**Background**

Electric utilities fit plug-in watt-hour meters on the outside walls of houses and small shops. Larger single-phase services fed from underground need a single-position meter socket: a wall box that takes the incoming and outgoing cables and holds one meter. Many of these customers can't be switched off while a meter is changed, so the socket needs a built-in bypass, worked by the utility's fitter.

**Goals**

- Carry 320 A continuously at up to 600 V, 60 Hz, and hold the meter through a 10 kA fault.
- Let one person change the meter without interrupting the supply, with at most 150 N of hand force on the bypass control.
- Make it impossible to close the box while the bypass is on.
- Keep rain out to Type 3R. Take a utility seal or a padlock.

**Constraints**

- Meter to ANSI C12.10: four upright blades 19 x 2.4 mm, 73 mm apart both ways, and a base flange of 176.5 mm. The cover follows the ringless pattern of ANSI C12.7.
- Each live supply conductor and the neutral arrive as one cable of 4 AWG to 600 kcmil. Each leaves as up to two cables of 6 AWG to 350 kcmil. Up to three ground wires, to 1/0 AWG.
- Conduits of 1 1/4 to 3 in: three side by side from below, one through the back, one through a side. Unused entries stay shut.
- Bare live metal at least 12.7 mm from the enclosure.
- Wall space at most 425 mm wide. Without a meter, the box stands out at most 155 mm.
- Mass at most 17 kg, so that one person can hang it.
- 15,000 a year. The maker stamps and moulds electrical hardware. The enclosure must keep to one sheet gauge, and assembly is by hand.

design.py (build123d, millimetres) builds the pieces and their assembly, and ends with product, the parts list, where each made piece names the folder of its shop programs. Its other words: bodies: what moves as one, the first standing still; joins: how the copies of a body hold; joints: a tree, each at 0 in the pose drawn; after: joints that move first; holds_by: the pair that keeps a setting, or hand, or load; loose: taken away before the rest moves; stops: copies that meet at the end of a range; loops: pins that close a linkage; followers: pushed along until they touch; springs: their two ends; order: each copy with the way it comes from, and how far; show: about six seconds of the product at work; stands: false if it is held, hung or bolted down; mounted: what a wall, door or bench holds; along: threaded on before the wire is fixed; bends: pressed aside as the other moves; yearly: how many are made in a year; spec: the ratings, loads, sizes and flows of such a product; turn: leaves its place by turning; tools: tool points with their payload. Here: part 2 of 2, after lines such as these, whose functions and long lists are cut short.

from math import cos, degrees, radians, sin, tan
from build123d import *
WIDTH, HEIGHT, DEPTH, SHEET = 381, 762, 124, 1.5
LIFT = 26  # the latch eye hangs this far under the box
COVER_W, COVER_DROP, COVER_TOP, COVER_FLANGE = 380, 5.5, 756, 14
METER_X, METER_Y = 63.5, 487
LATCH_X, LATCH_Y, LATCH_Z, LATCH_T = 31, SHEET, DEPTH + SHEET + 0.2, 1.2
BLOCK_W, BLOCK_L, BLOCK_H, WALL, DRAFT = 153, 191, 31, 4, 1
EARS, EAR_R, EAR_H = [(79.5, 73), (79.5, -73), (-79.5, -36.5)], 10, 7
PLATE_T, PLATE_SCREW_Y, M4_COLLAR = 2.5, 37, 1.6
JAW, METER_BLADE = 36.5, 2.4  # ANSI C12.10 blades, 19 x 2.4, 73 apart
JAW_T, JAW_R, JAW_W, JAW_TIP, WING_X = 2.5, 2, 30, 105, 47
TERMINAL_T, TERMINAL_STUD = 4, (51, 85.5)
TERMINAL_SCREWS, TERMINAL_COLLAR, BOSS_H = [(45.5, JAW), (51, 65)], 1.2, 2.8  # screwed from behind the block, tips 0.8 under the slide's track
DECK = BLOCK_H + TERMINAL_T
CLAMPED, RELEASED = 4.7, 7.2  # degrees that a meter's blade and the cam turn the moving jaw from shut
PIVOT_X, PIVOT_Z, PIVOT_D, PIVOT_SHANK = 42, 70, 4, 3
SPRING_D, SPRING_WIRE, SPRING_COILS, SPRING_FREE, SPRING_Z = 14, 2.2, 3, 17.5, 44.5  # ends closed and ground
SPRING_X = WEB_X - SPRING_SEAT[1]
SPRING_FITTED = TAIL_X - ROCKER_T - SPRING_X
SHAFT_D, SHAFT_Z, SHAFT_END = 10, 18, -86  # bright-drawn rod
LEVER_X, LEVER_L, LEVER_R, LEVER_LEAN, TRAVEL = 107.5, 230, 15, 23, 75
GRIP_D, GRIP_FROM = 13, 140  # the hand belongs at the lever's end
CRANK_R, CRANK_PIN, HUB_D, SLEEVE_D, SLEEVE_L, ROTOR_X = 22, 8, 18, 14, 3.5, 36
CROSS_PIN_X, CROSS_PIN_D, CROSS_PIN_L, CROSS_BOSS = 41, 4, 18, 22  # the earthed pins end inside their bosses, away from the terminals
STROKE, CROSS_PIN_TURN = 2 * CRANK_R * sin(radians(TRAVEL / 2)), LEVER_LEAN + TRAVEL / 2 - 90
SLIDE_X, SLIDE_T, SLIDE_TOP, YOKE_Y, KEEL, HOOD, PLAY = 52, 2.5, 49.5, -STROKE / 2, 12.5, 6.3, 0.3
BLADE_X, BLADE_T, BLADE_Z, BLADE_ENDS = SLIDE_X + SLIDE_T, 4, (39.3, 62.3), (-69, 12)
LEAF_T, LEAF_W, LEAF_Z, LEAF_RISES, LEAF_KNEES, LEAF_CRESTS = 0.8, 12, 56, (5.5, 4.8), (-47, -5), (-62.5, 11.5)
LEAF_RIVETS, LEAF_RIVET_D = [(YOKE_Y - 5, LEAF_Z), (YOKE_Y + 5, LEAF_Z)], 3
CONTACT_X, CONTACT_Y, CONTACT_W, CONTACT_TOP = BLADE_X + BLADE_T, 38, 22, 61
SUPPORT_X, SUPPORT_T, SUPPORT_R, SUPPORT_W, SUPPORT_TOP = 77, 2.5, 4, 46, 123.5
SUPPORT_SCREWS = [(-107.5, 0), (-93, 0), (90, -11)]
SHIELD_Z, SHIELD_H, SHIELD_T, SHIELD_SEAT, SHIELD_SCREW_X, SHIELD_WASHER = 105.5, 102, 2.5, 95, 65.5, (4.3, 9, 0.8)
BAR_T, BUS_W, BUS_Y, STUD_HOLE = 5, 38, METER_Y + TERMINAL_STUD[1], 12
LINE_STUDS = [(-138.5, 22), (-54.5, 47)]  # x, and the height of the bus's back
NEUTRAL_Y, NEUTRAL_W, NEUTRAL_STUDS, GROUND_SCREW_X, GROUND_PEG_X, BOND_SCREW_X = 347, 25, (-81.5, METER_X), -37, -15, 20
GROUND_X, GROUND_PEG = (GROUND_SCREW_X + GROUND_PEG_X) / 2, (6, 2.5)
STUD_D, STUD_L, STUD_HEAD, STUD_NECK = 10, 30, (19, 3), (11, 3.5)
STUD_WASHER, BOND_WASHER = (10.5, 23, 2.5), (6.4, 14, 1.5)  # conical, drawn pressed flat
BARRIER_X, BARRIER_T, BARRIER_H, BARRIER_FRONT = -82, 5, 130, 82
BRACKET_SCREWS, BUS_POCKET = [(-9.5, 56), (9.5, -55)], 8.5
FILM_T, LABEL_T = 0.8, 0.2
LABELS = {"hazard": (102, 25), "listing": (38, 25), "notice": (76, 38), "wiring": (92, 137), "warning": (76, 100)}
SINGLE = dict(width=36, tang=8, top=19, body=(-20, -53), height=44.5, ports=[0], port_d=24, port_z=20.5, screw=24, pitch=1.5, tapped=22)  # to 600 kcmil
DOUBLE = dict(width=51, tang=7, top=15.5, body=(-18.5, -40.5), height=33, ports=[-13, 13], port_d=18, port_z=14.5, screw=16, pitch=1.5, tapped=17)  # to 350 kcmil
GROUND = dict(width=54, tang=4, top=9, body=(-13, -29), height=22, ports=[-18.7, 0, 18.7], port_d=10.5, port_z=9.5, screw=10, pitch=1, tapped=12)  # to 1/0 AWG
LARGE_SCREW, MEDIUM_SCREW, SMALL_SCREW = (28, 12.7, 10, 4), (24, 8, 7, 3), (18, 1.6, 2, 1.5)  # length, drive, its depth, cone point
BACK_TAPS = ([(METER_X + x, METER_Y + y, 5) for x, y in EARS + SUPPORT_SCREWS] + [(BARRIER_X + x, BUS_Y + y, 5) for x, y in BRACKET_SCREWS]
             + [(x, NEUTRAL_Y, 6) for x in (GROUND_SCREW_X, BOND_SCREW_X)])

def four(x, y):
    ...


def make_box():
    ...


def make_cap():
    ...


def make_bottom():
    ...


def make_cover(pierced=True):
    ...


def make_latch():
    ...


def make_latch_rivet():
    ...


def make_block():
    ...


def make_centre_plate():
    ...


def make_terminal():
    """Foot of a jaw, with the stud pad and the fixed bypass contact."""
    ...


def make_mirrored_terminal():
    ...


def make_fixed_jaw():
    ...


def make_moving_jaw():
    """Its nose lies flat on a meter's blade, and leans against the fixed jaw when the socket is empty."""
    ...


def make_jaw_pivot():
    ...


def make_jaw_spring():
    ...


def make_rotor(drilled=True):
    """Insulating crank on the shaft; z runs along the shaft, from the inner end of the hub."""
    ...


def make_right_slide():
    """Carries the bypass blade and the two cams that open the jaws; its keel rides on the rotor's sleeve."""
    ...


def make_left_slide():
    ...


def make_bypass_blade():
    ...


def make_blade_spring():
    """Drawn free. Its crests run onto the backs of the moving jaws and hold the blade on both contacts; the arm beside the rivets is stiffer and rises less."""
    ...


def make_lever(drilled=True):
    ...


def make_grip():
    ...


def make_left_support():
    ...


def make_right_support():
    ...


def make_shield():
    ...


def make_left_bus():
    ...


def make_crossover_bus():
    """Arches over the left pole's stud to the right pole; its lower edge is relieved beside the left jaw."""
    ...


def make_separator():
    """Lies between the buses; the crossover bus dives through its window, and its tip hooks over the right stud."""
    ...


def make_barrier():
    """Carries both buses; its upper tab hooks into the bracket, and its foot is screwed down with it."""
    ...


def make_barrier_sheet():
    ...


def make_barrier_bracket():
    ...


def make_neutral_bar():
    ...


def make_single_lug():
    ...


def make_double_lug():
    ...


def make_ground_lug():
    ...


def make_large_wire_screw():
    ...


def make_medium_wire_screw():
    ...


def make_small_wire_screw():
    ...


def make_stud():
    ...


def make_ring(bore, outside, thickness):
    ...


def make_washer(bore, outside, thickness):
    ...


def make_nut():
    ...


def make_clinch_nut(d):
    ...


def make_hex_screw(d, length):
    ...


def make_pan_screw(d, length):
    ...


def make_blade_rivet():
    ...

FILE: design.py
def make_label(kind):
    with BuildPart() as label:
        with BuildSketch():
            RectangleRounded(*LABELS[kind], 2)
        extrude(amount=LABEL_T)
    return label.part


BACK = Pos(0, 0, LIFT) * Rot(90, 0, 0)
SOCKET = BACK * Pos(METER_X, METER_Y)
SHAFT = SOCKET * Pos(0, 0, SHAFT_Z)
GRIP = Pos(LEVER_X, -GRIP_FROM) * Rot(90, 0, 0)
JAWS = [SOCKET * Pos(0, y) * Rot(Z=0 if x > 0 else 180) for x, y in four(JAW, JAW)]

if __name__ == "__main__":
    terminal, mirrored_terminal = make_terminal(), make_mirrored_terminal()
    fixed_jaw, moving_jaw, rotor, blade = make_fixed_jaw(), make_moving_jaw(), make_rotor(), make_bypass_blade()
    single_lug, double_lug, stud = make_single_lug(), make_double_lug(), make_stud()
    lever = SHAFT * Rot(-LEVER_LEAN, 0, 0)
    rotors = [SHAFT * Rot(TRAVEL / 2, 0, 0) * Rot(Z=turn) * Plane((ROTOR_X, 0, 0), (0, 0, 1), (1, 0, 0)).location for turn in (0, 180)]
    leaves = [SOCKET * Pos(Z=LEAF_Z) * Rot(Y=turn) for turn in (0, 180)]
    barrier = BACK * Pos(BARRIER_X, BUS_Y)
    line = [BACK * Pos(x, BUS_Y, z) for x, z in LINE_STUDS]
    neutral = [BACK * Pos(x, NEUTRAL_Y) for x in NEUTRAL_STUDS]
    poles = [SOCKET * Pos(x, y, BLOCK_H) for x, y in four(*TERMINAL_STUD)]
    singles = [place * Pos(Z=BAR_T) for place in line + neutral[:1]]
    doubles = [place * Pos(Z=TERMINAL_T) for place in poles[2:]] + [neutral[1] * Pos(Z=BAR_T)]
    ground = BACK * Pos(GROUND_X, NEUTRAL_Y, BAR_T)
    washers = ([place * Pos(Z=TERMINAL_T + BAR_T) for place in poles[:2]] + [place * Pos(Z=SINGLE["tang"]) for place in singles]
               + [place * Pos(Z=DOUBLE["tang"]) for place in doubles])
    bonds = [BACK * Pos(BOND_SCREW_X, NEUTRAL_Y, BAR_T), BACK * Pos(GROUND_SCREW_X, NEUTRAL_Y, BAR_T + GROUND["tang"])]
    wells = [SOCKET * Pos(x, 0, SHIELD_SEAT + SHIELD_T) for x in (SHIELD_SCREW_X, -SHIELD_SCREW_X)]
    side_in = BACK * Pos(WIDTH / 2 - SHEET, 0, 0) * Rot(0, -90, 0)

    def screw_tops(places, size, proud):
        return [place * Pos(x, sum(size["body"]) / 2, size["height"] + proud) for place in places for x in size["ports"]]

    assembly = Compound(children=[
        BACK * make_box(),  # Box-1
        *[BACK * Pos(x, y, -SHEET) * Rot(180, 0, 0) * make_clinch_nut(d) for x, y, d in BACK_TAPS if d == 5],  # Clinch nut
        *[BACK * Pos(x, y, -SHEET) * Rot(180, 0, 0) * make_clinch_nut(d) for x, y, d in BACK_TAPS if d == 6],  # Bonding nut
        BACK * Pos(0, HEIGHT) * make_cap(),  # Cap-1
        BACK * make_bottom(),  # Bottom-1
        BACK * Pos(Z=DEPTH) * make_cover(),  # Cover-1
        BACK * Pos(LATCH_X, LATCH_Y, LATCH_Z) * make_latch(),  # Latch-1
        BACK * Pos(LATCH_X, LATCH_Y, DEPTH + SHEET) * make_latch_rivet(),  # Latch rivet-1
        SOCKET * make_block(),  # Block-1
        SOCKET * Pos(Z=BLOCK_H) * make_centre_plate(),  # Centre plate-1
        *[SOCKET * Pos(Z=BLOCK_H) * Rot(Z=turn) * terminal for turn in (0, 180)],  # Terminal
        *[SOCKET * Pos(Z=BLOCK_H) * Rot(Z=turn) * mirrored_terminal for turn in (0, 180)],  # Mirrored terminal
        *[place * fixed_jaw for place in JAWS],  # Fixed jaw
        *[place * moving_jaw for place in JAWS],  # Moving jaw
        *[place * Pos(PIVOT_X, JAW_W / 2 - JAW_T, PIVOT_Z) * Rot(90, 0, 0) * make_jaw_pivot() for place in JAWS],  # Jaw pivot
        *[place * Pos(SPRING_X, 0, SPRING_Z) * Rot(0, 90, 0) * make_jaw_spring() for place in JAWS],  # Jaw spring
        *[place * rotor for place in rotors],  # Rotor
        *[place * Pos(0, CROSS_PIN_L / 2, CROSS_PIN_X - ROTOR_X) * Rot(90, 0, 0) * make_ring(2.4, CROSS_PIN_D, CROSS_PIN_L) for place in rotors],  # Cross pin
        SOCKET * make_right_slide(),  # Right slide-1
        SOCKET * make_left_slide(),  # Left slide-1
        *[SOCKET * Pos(x, 0) * blade for x in (0, -BLADE_X - CONTACT_X)],  # Bypass blade
        *[place * make_blade_spring() for place in leaves],  # Blade spring
        *[place * Pos(CONTACT_X, y) * Rot(Y=90) * make_blade_rivet() for place in leaves for y, _ in LEAF_RIVETS],  # Blade rivet
        lever * make_lever(),  # Lever-1
        lever * GRIP * make_grip(),  # Grip-1
        SHAFT * Pos(-SUPPORT_X - SUPPORT_T - PLAY, 0) * Rot(0, -90, 0) * make_ring(SHAFT_D, 19, 1.5),  # Retainer-1
        SOCKET * make_right_support(),  # Right support-1
        SOCKET * Rot(Z=180) * make_left_support(),  # Left support-1
        SOCKET * Pos(Z=SHIELD_Z) * make_shield(),  # Shield-1
        BACK * Pos(0, BUS_Y) * make_left_bus(),  # Left bus-1
        BACK * Pos(0, BUS_Y) * make_crossover_bus(),  # Crossover bus-1
        BACK * Pos(0, BUS_Y) * make_separator(),  # Separator-1
        barrier * make_barrier(),  # Barrier-1
        barrier * Pos(-BARRIER_T / 2, 0) * make_barrier_sheet(),  # Barrier sheet-1
        barrier * make_barrier_bracket(),  # Barrier bracket-1
        BACK * Pos(0, NEUTRAL_Y) * make_neutral_bar(),  # Neutral bar-1
        *[place * single_lug for place in singles],  # Single lug
        *[place * double_lug for place in doubles],  # Double lug
        ground * make_ground_lug(),  # Ground lug-1
        *[place * make_large_wire_screw() for place in screw_tops(singles, SINGLE, 1.5)],  # Large wire screw
        *[place * make_medium_wire_screw() for place in screw_tops(doubles, DOUBLE, 1.5)],  # Medium wire screw
        *[place * make_small_wire_screw() for place in screw_tops([ground], GROUND, 3)],  # Small wire screw
        *[place * stud for place in poles + line + neutral],  # Stud
        *[place * make_washer(*STUD_WASHER) for place in washers],  # Conical washer
        *[place * Pos(Z=STUD_WASHER[2]) * make_nut() for place in washers],  # Nut
        *[SOCKET * Pos(*at, BLOCK_H - WALL - BOSS_H) * Rot(180, 0, 0) * make_pan_screw(5, 10) for screw in TERMINAL_SCREWS for at in four(*screw)],  # Back screw
        *[SOCKET * Pos(0, y, BLOCK_H - WALL) * Rot(180, 0, 0) * make_pan_screw(4, 8) for y in (PLATE_SCREW_Y, -PLATE_SCREW_Y)],  # Plate screw
        *[SOCKET * Pos(x, y, EAR_H) * make_pan_screw(5, 12) for x, y in EARS],  # Block screw
        barrier * Pos(*BRACKET_SCREWS[1], EAR_H) * make_pan_screw(5, 12),  # Block screw-4
        *[SOCKET * Pos(x, y, SUPPORT_T) * make_hex_screw(5, 6) for x, y in SUPPORT_SCREWS],  # Hex screw
        barrier * Pos(*BRACKET_SCREWS[0], SHEET) * make_hex_screw(5, 6),  # Hex screw-4
        *[place * make_ring(*SHIELD_WASHER) for place in wells],  # Shield washer
        *[place * Pos(Z=SHIELD_WASHER[2]) * make_hex_screw(4, 8) for place in wells],  # Shield screw
        *[place * make_washer(*BOND_WASHER) for place in bonds],  # Bonding washer
        bonds[0] * Pos(Z=BOND_WASHER[2]) * make_hex_screw(6, 12),  # Bonding screw-1
        bonds[1] * Pos(Z=BOND_WASHER[2]) * make_hex_screw(6, 16),  # Ground screw-1
        BACK * Pos(-128, 725, DEPTH + SHEET) * make_label("hazard"),  # Hazard label-1
        BACK * Pos(WIDTH / 2, 722, 56) * Rot(0, 90, 0) * make_label("listing"),  # Listing label-1
        *[place * make_label("notice") for place in (BACK * Pos(METER_X, 693), BACK * Pos(-97, 117), side_in * Pos(58, 453))],  # Notice label
        side_in * Pos(56, 667) * make_label("wiring"),  # Wiring label-1
        side_in * Pos(63, 534) * make_label("warning"),  # Warning label-1
    ])

STEEL, STRONG_STEEL, CARBON_STEEL = "galvanised steel DX51D", "structural steel S355", "steel C45"
COPPER, STAINLESS, SPRING_STRIP, HEADING_STEEL = "copper ETP", "stainless steel 304", "stainless spring steel 301", "cold-heading steel C10C"
GREY, TIN = "#b2b3b3 paint", "tin"
MADE = {
    "Box": (STEEL, GREY), "Cap": (STEEL, GREY), "Bottom": (STEEL, GREY), "Cover": (STEEL, GREY),
    "Latch": (STAINLESS, "stainless steel"), "Latch rivet": (STAINLESS, "stainless steel"),
    "Block": ("BMC", "#a8403c plastic"), "Centre plate": (STEEL, "zinc steel"),
    "Terminal": (COPPER, TIN), "Mirrored terminal": (COPPER, TIN), "Fixed jaw": (COPPER, TIN),
    "Moving jaw": (CARBON_STEEL, "#8c96b4 zinc steel"), "Jaw spring": ("spring steel", "zinc steel"),
    "Jaw pivot": (HEADING_STEEL, "zinc steel"), "Blade spring": (SPRING_STRIP, "stainless steel"),
    "Rotor": ("PA6-GF30 V0", "black plastic"), "Right slide": ("PA6-GF30 V0", "black plastic"), "Left slide": ("PA6-GF30 V0", "black plastic"),
    "Bypass blade": (COPPER, TIN), "Lever": (CARBON_STEEL, "zinc steel"), "Grip": ("PVC", "#e01414 plastic"),
    "Right support": (STRONG_STEEL, "zinc steel"), "Left support": (STRONG_STEEL, "zinc steel"), "Shield": ("PC V0", "clear"),
    "Left bus": (COPPER, TIN), "Crossover bus": (COPPER, TIN), "Neutral bar": (COPPER, TIN),
    "Separator": ("PP V0", "black plastic"), "Barrier sheet": ("PC V0", "black plastic"),
    "Barrier": ("SMC", "#b5413c plastic"), "Barrier bracket": (STEEL, "zinc steel"),
    "Single lug": ("aluminium 6061-T6", TIN), "Double lug": ("aluminium 6061-T6", TIN), "Ground lug": ("aluminium 6061-T6", TIN),
    "Large wire screw": ("aluminium 6061-T6", TIN), "Medium wire screw": ("aluminium 6061-T6", TIN),
    "Small wire screw": (HEADING_STEEL, "zinc steel"), "Stud": ("bolt steel 23MnB4", "zinc steel"),
    **{f"{kind.title()} label": ("polyester film", "white plastic") for kind in LABELS},
}
pieces = {name: {"folder": name.lower().replace(" ", "_"), "material": material, "finish": finish} for name, (material, finish) in MADE.items()}
pieces["Latch rivet"]["set"] = pieces["Jaw pivot"]["set"] = True
pieces["Separator"]["flexible"] = pieces["Blade spring"]["flexible"] = True
pieces["Stud"]["threads"] = [{"male": True, "d": STUD_D, "pitch": 1.5, "from": [0, 0, STUD_L], "to": [0, 0, STUD_NECK[1] + 2.5]}]
for name, screw, size, (length, *_, point) in (("Single", "Large", SINGLE, LARGE_SCREW), ("Double", "Medium", DOUBLE, MEDIUM_SCREW), ("Ground", "Small", GROUND, SMALL_SCREW)):
    thread, y = {"d": size["screw"], "pitch": size["pitch"]}, sum(size["body"]) / 2
    pieces[f"{screw} wire screw"]["threads"] = [{**thread, "male": True, "from": [0, 0, point - 1 - length], "to": [0, 0, 0]}]
    pieces[f"{name} lug"]["threads"] = [{**thread, "male": False, "from": [x, y, size["height"]], "to": [x, y, size["height"] - size["tapped"]]} for x in size["ports"]]
FRONT, BEHIND, UP, DOWN, RIGHT, LEFT = [0, -1, 0], [0, 1, 0], [0, 0, 1], [0, 0, -1], [1, 0, 0], [-1, 0, 0]
FEET = ["Terminal-1", "Mirrored terminal-1", "Terminal-2", "Mirrored terminal-2"]
SIDES = ["right", "left", "left", "right"]


def at(place, x=0, y=0, z=0):
    return list((place * Pos(x, y, z)).position)


def copies(name, *numbers):
    return [f"{name}-{n}" for n in numbers]


def put(names, way=FRONT, travel=140):
    return {"put": [names] if isinstance(names, str) else names, "from": way, "travel": travel}


def group(name, first, *steps):
    return {"group": name, "steps": [{"put": [first]}, *steps]}


def jaw_unit(n, foot, side):
    outward = RIGHT if side == "right" else LEFT
    return [group(f"jaw {n}", foot, put(f"Fixed jaw-{n}"), put(f"Stud-{n}", BEHIND, 40),
                  group(f"rocker {n}", f"Moving jaw-{n}", put(f"Jaw spring-{n}", [-c for c in outward], 20)),
                  {"put": [f"@rocker {n}"], "path": [[2 * c for c in outward], [0, -80, 0]]},
                  put(f"Jaw pivot-{n}", DOWN if side == "right" else UP, 40)), put(f"@jaw {n}")]


def slide_unit(n, side):
    outward, inward = (RIGHT, LEFT) if side == "right" else (LEFT, RIGHT)
    blade = group(f"blade {n}", f"Bypass blade-{n}", put(f"Blade spring-{n}", inward, 10), put(copies("Blade rivet", 2 * n - 1, 2 * n), inward, 10))
    return [group(f"{side} slide", f"{side.title()} slide-1", blade, put(f"@blade {n}", outward, 15)),
            {"put": [f"@{side} slide"], "path": [[0, 0, 10], [0, -28, 0], [0, 0, -5], [0, -82, 0]]},
            {"put": [f"Rotor-{n}"], "path": [[SLEEVE_L * c for c in inward], [0, 0, 4], [0, 60, 0]]}]


WALL_NUTS = copies("Clinch nut", *range(1, 9)) + copies("Bonding nut", 1, 2)

product = {
    "name": "320 A meter socket with lever bypass",
    "yearly": 15000,
    "pieces": {
        **pieces,
        "Blade rivet": {"bought": f"RIVET {LEAF_RIVET_D}x{BLADE_T + LEAF_T}"},  # named by its grip; 1.5 d longer before it is set
        "Cross pin": {"bought": f"spring pin ISO 8752 {CROSS_PIN_D} x {CROSS_PIN_L}", "material": "spring steel", "finish": "zinc steel"},
        "Retainer": {"bought": f"push-on retaining clip for a {SHAFT_D} mm shaft", "material": "spring steel", "finish": "zinc steel"},
        "Conical washer": {"bought": "conical spring washer DIN 6796 10", "material": "spring steel", "finish": "zinc steel"},
        "Bonding washer": {"bought": "conical spring washer DIN 6796 6", "material": "spring steel", "finish": "zinc steel"},
        "Nut": {"bought": "ISO4032 M10"},
        "Clinch nut": {"bought": "CLINCH M5"},
        "Bonding nut": {"bought": "CLINCH M6"},
        "Back screw": {"bought": "ISO7045 M5x10"},
        "Plate screw": {"bought": "ISO7045 M4x8"},
        "Block screw": {"bought": "ISO7045 M5x12"},
        "Shield screw": {"bought": "ISO4017 M4x8"},
        "Shield washer": {"bought": "ISO7089 M4"},
        "Hex screw": {"bought": "ISO4017 M5x6"},
        "Bonding screw": {"bought": "ISO4017 M6x12"},
        "Ground screw": {"bought": "ISO4017 M6x16"},
    },
    "bodies": {
        "frame": ["Box-1"],
        "cover": ["Cover-1", "Latch rivet-1", "Hazard label-1"],
        "latch": ["Latch-1"],
        "lever": ["Lever-1", "Grip-1", "Retainer-1", *copies("Rotor", 1, 2), *copies("Cross pin", 1, 2)],
        "right slide": ["Right slide-1", "Bypass blade-1", "Blade spring-1", *copies("Blade rivet", 1, 2)],
        "left slide": ["Left slide-1", "Bypass blade-2", "Blade spring-2", *copies("Blade rivet", 3, 4)],
        **{f"jaw {n}": [f"Moving jaw-{n}"] for n in (1, 2, 3, 4)},
    },
    "joins": [
        ["Cap-1", "Box-1", "weld"], ["Bottom-1", "Box-1", "weld"],  # spot welds
        *[[f"Fixed jaw-{n}", foot, "solder"] for n, foot in enumerate(FEET, 1)],  # silver brazed by induction, stud pad and contact in cooled clamps, then tinned
        *[[f"Jaw pivot-{n}", f"Fixed jaw-{n}", "stake"] for n in (1, 2, 3, 4)],
        *[[f"Stud-{n}", bar, "press"] for n, bar in enumerate([*FEET, "Left bus-1", "Crossover bus-1", "Neutral bar-1", "Neutral bar-1"], 1)],
        ["Latch rivet-1", "Cover-1", "stake"], ["Grip-1", "Lever-1", "overmould"], ["Retainer-1", "Lever-1", "clamp"],
        *[[pin, "Lever-1", "press"] for pin in copies("Cross pin", 1, 2)],  # 4.4 to 4.6 across when free, drawn at the hole's size
        *[[nut, "Box-1", "press"] for nut in WALL_NUTS],  # clinched: the sheet flows into the shank's undercut
        ["Separator-1", "Stud-1", "press"],  # the edge of its hole catches in the thread
        ["Barrier sheet-1", "Barrier-1", "glue"], ["Hazard label-1", "Cover-1", "glue"],
        *[[label, "Box-1", "glue"] for label in ["Listing label-1", "Wiring label-1", "Warning label-1", *copies("Notice label", 1, 2, 3)]],
    ],
    "joints": [
        # the cover has no pin or guide: its top edge rocks under the cap, by 3 degrees to clear the tongue and 14 to clear a meter;
        # it is free after 10 mm, and the rest of the slide is the hand carrying it away
        {"name": "cover", "type": "turn-slide", "on": "frame", "moves": "cover", "at": at(BACK, 0, COVER_TOP, DEPTH), "axis": [0, -0.14, -1], "about": LEFT,
         "range": {"turn": [0, 16], "slide": [0, 480]}, "after": {"latch": 90, "cover.turn": 3}, "loose": True, "holds_by": "hand"},
        # off the box the latch turns all round; on it, the tongue ends its swing at 0, where its weight keeps it, and at 326
        {"name": "latch", "type": "hinge", "on": "cover", "moves": "latch", "at": at(BACK, LATCH_X, LATCH_Y, LATCH_Z), "axis": BEHIND, "holds_by": "hand"},
        # lowered, the lever's weight keeps it on its stop; raised, the friction of the sprung blades and of the cams holds it
        {"name": "lever", "type": "hinge", "on": "frame", "moves": "lever", "at": at(SHAFT), "axis": LEFT, "range": [0, TRAVEL],
         "after": {"latch": 90, "cover.turn": 3, "cover.slide": 480}, "holds_by": ["Blade spring-1", "Moving jaw-1"]},
        *[{"name": f"{side} slide", "type": "slide", "on": "frame", "moves": f"{side} slide", "at": at(SHAFT, x), "axis": UP, "range": [0, STROKE]}
          for side, x in (("right", SLIDE_X), ("left", -SLIDE_X))],
        *[{"name": f"jaw {n}", "type": "hinge", "on": "frame", "moves": f"jaw {n}", "at": at(place, PIVOT_X, 0, PIVOT_Z),
           "axis": UP if side == "right" else DOWN, "range": [0, RELEASED + 0.3]} for n, (place, side) in enumerate(zip(JAWS, SIDES), 1)],
    ],
    "stops": [
        {"joint": "latch", "at": 0, "between": ["Latch-1", "Bottom-1"]},
        *[{"joint": "lever", "at": end, "between": ["Rotor-1", "Block-1"]} for end in (0, TRAVEL)],
        *[{"joint": f"jaw {n}", "at": 0, "between": [f"Moving jaw-{n}", f"Fixed jaw-{n}"]} for n in (1, 2, 3, 4)],
    ],
    "loops": [{"type": "slot", "between": [f"{side} slide", "lever"], "at": at(SHAFT * Rot(TRAVEL / 2, 0, 0), x, 0, CRANK_R), "axis": RIGHT, "along": FRONT}
              for side, x in (("right", SLIDE_X + 1), ("left", -SLIDE_X - 1))],
    "followers": [{"joint": f"jaw {n}", "between": [f"Moving jaw-{n}", f"{side.title()} slide-1"], "toward": -1} for n, side in enumerate(SIDES, 1)],
    "bends": [[f"Blade spring-{1 if side == 'right' else 2}", f"Moving jaw-{n}"] for n, side in enumerate(SIDES, 1)],
    "springs": [{"copy": f"Jaw spring-{n}", "from": ["frame", at(place, SPRING_X, 0, SPRING_Z)], "to": [f"jaw {n}", at(place, SPRING_X + SPRING_FITTED, 0, SPRING_Z)]}
                for n, place in enumerate(JAWS, 1)],
    "order": [
        {"put": ["Box-1"]}, put(WALL_NUTS, BEHIND, 20), put("Bottom-1", DOWN, 30), put("Cap-1", UP, 30),
        put(copies("Notice label", 1, 2)), put(["Notice label-3", "Wiring label-1", "Warning label-1"], LEFT, 20), put("Listing label-1", RIGHT, 20),
        group("neutral", "Neutral bar-1", put(copies("Stud", 7, 8), BEHIND, 40)), put("@neutral"), put("Ground lug-1"),
        put(copies("Bonding washer", 1, 2)), put(["Bonding screw-1", "Ground screw-1"]),
        group("socket", "Block-1",
              *[step for n, (foot, side) in enumerate(zip(FEET, SIDES), 1) for step in jaw_unit(n, foot, side)],
              # the back screws are tightened with a dummy meter in the jaws
              put("Centre plate-1"), put(copies("Back screw", *range(1, 9)) + copies("Plate screw", 1, 2), BEHIND, 40),
              *slide_unit(1, "right"), *slide_unit(2, "left"),
              put("Right support-1", RIGHT, 40), put("Left support-1", LEFT, 40),
              # the grip is moulded on the lever, not pushed on
              group("lever", "Lever-1", put("Grip-1", [0, -sin(radians(LEVER_LEAN)), -cos(radians(LEVER_LEAN))])), put("@lever", RIGHT, 220),
              put(copies("Cross pin", 1, 2), [0, sin(radians(TRAVEL / 2)), -cos(radians(TRAVEL / 2))], 40), put("Retainer-1", LEFT, 50)),
        put("@socket"), put(copies("Block screw", 1, 2, 3) + copies("Hex screw", 1, 2, 3)),
        group("feed", "Barrier bracket-1", {"put": ["Barrier-1"], "path": [[0, 0, -3.5], [0, -40, 0]]}, put("Barrier sheet-1", LEFT, 20),
              put("Left bus-1", RIGHT, 110), put("Stud-5", BEHIND, 40)),
        put("@feed"), put(["Hex screw-4", "Block screw-4"]), put("Conical washer-2"), put("Nut-2"),
        group("crossover", "Crossover bus-1", put("Stud-6", BEHIND, 40), put("Separator-1", RIGHT, 220)),
        {"put": ["@crossover"], "turn": {"at": at(BACK, BARRIER_X + 0.5, BUS_Y, LINE_STUDS[1][1]), "axis": DOWN, "angle": 8.5}, "path": [[BUS_POCKET, 0, 0], [0, -140, 0]]},
        put(copies("Single lug", 1, 2, 3) + copies("Double lug", 1, 2, 3)),
        # the separator's tip is bent aside for the first washer and nut, and pressed on its stud afterwards
        put(copies("Conical washer", 1, *range(3, 9))), put(copies("Nut", 1, *range(3, 9))),
        put(copies("Large wire screw", 1, 2, 3) + copies("Medium wire screw", *range(1, 7)) + copies("Small wire screw", 1, 2, 3)),
        put("Shield-1"), put(copies("Shield washer", 1, 2)), put(copies("Shield screw", 1, 2)),
        group("cover", "Cover-1", put("Hazard label-1")),
        {"put": ["@cover"], "turn": {"at": at(BACK, 0, COVER_TOP, DEPTH), "axis": LEFT, "angle": 3}, "path": [[0, 0, -15], [0, -60, 0]]},
        # the latch is riveted to the cover on the bench; it comes last because it closes once the cover hangs
        {**put("Latch-1", FRONT, 20), "turn": {"at": at(BACK, LATCH_X, LATCH_Y, LATCH_Z), "axis": BEHIND, "angle": 70}}, put("Latch rivet-1", FRONT, 20),
    ],
    "show": [
        {"move": {"latch": 90}, "seconds": 0.7}, {"move": {"cover.turn": 3}, "seconds": 0.5}, {"move": {"cover.slide": 480}, "seconds": 1.3},
        {"move": {"lever": TRAVEL}, "seconds": 1.8}, {"move": {"lever": 0}, "seconds": 1.7},
    ],
    "stands": False,
    "mounted": ["Box-1"],
    "spec": {
        "volts": 600, "amps": 320, "hz": 60, "ka": 10, "watts_lost": 40, "cooling": "AN", "grams": 15000,
        "ip": 14,  # Type 3R, and only with a meter in the opening
        "size": [WIDTH + 2 * SHEET, None, HEIGHT + LIFT],
        "mates": [["Single lug-1", "lug M10", at(BACK, LINE_STUDS[0][0], BUS_Y, LINE_STUDS[0][1] + BAR_T), BEHIND],
                  ["Double lug-2", "lug M10", at(SOCKET, TERMINAL_STUD[0], -TERMINAL_STUD[1], DECK), BEHIND],
                  ["Stud-5", "stud M10"], ["Stud-4", "stud M10"], ["Fixed jaw-1", "socket meter blades"]],
        "swap": {"pull": FRONT, "release": "lever", "live": True, "tools": False},  # the meter is what is gripped and pulled
        "work": [{"drive": "lever", "by": "hand", "out": "right slide", "travel": round(STROKE), "newtons": 640}],
        "loads": [{"joint": "lever", "newtons": 150}],
    },
}
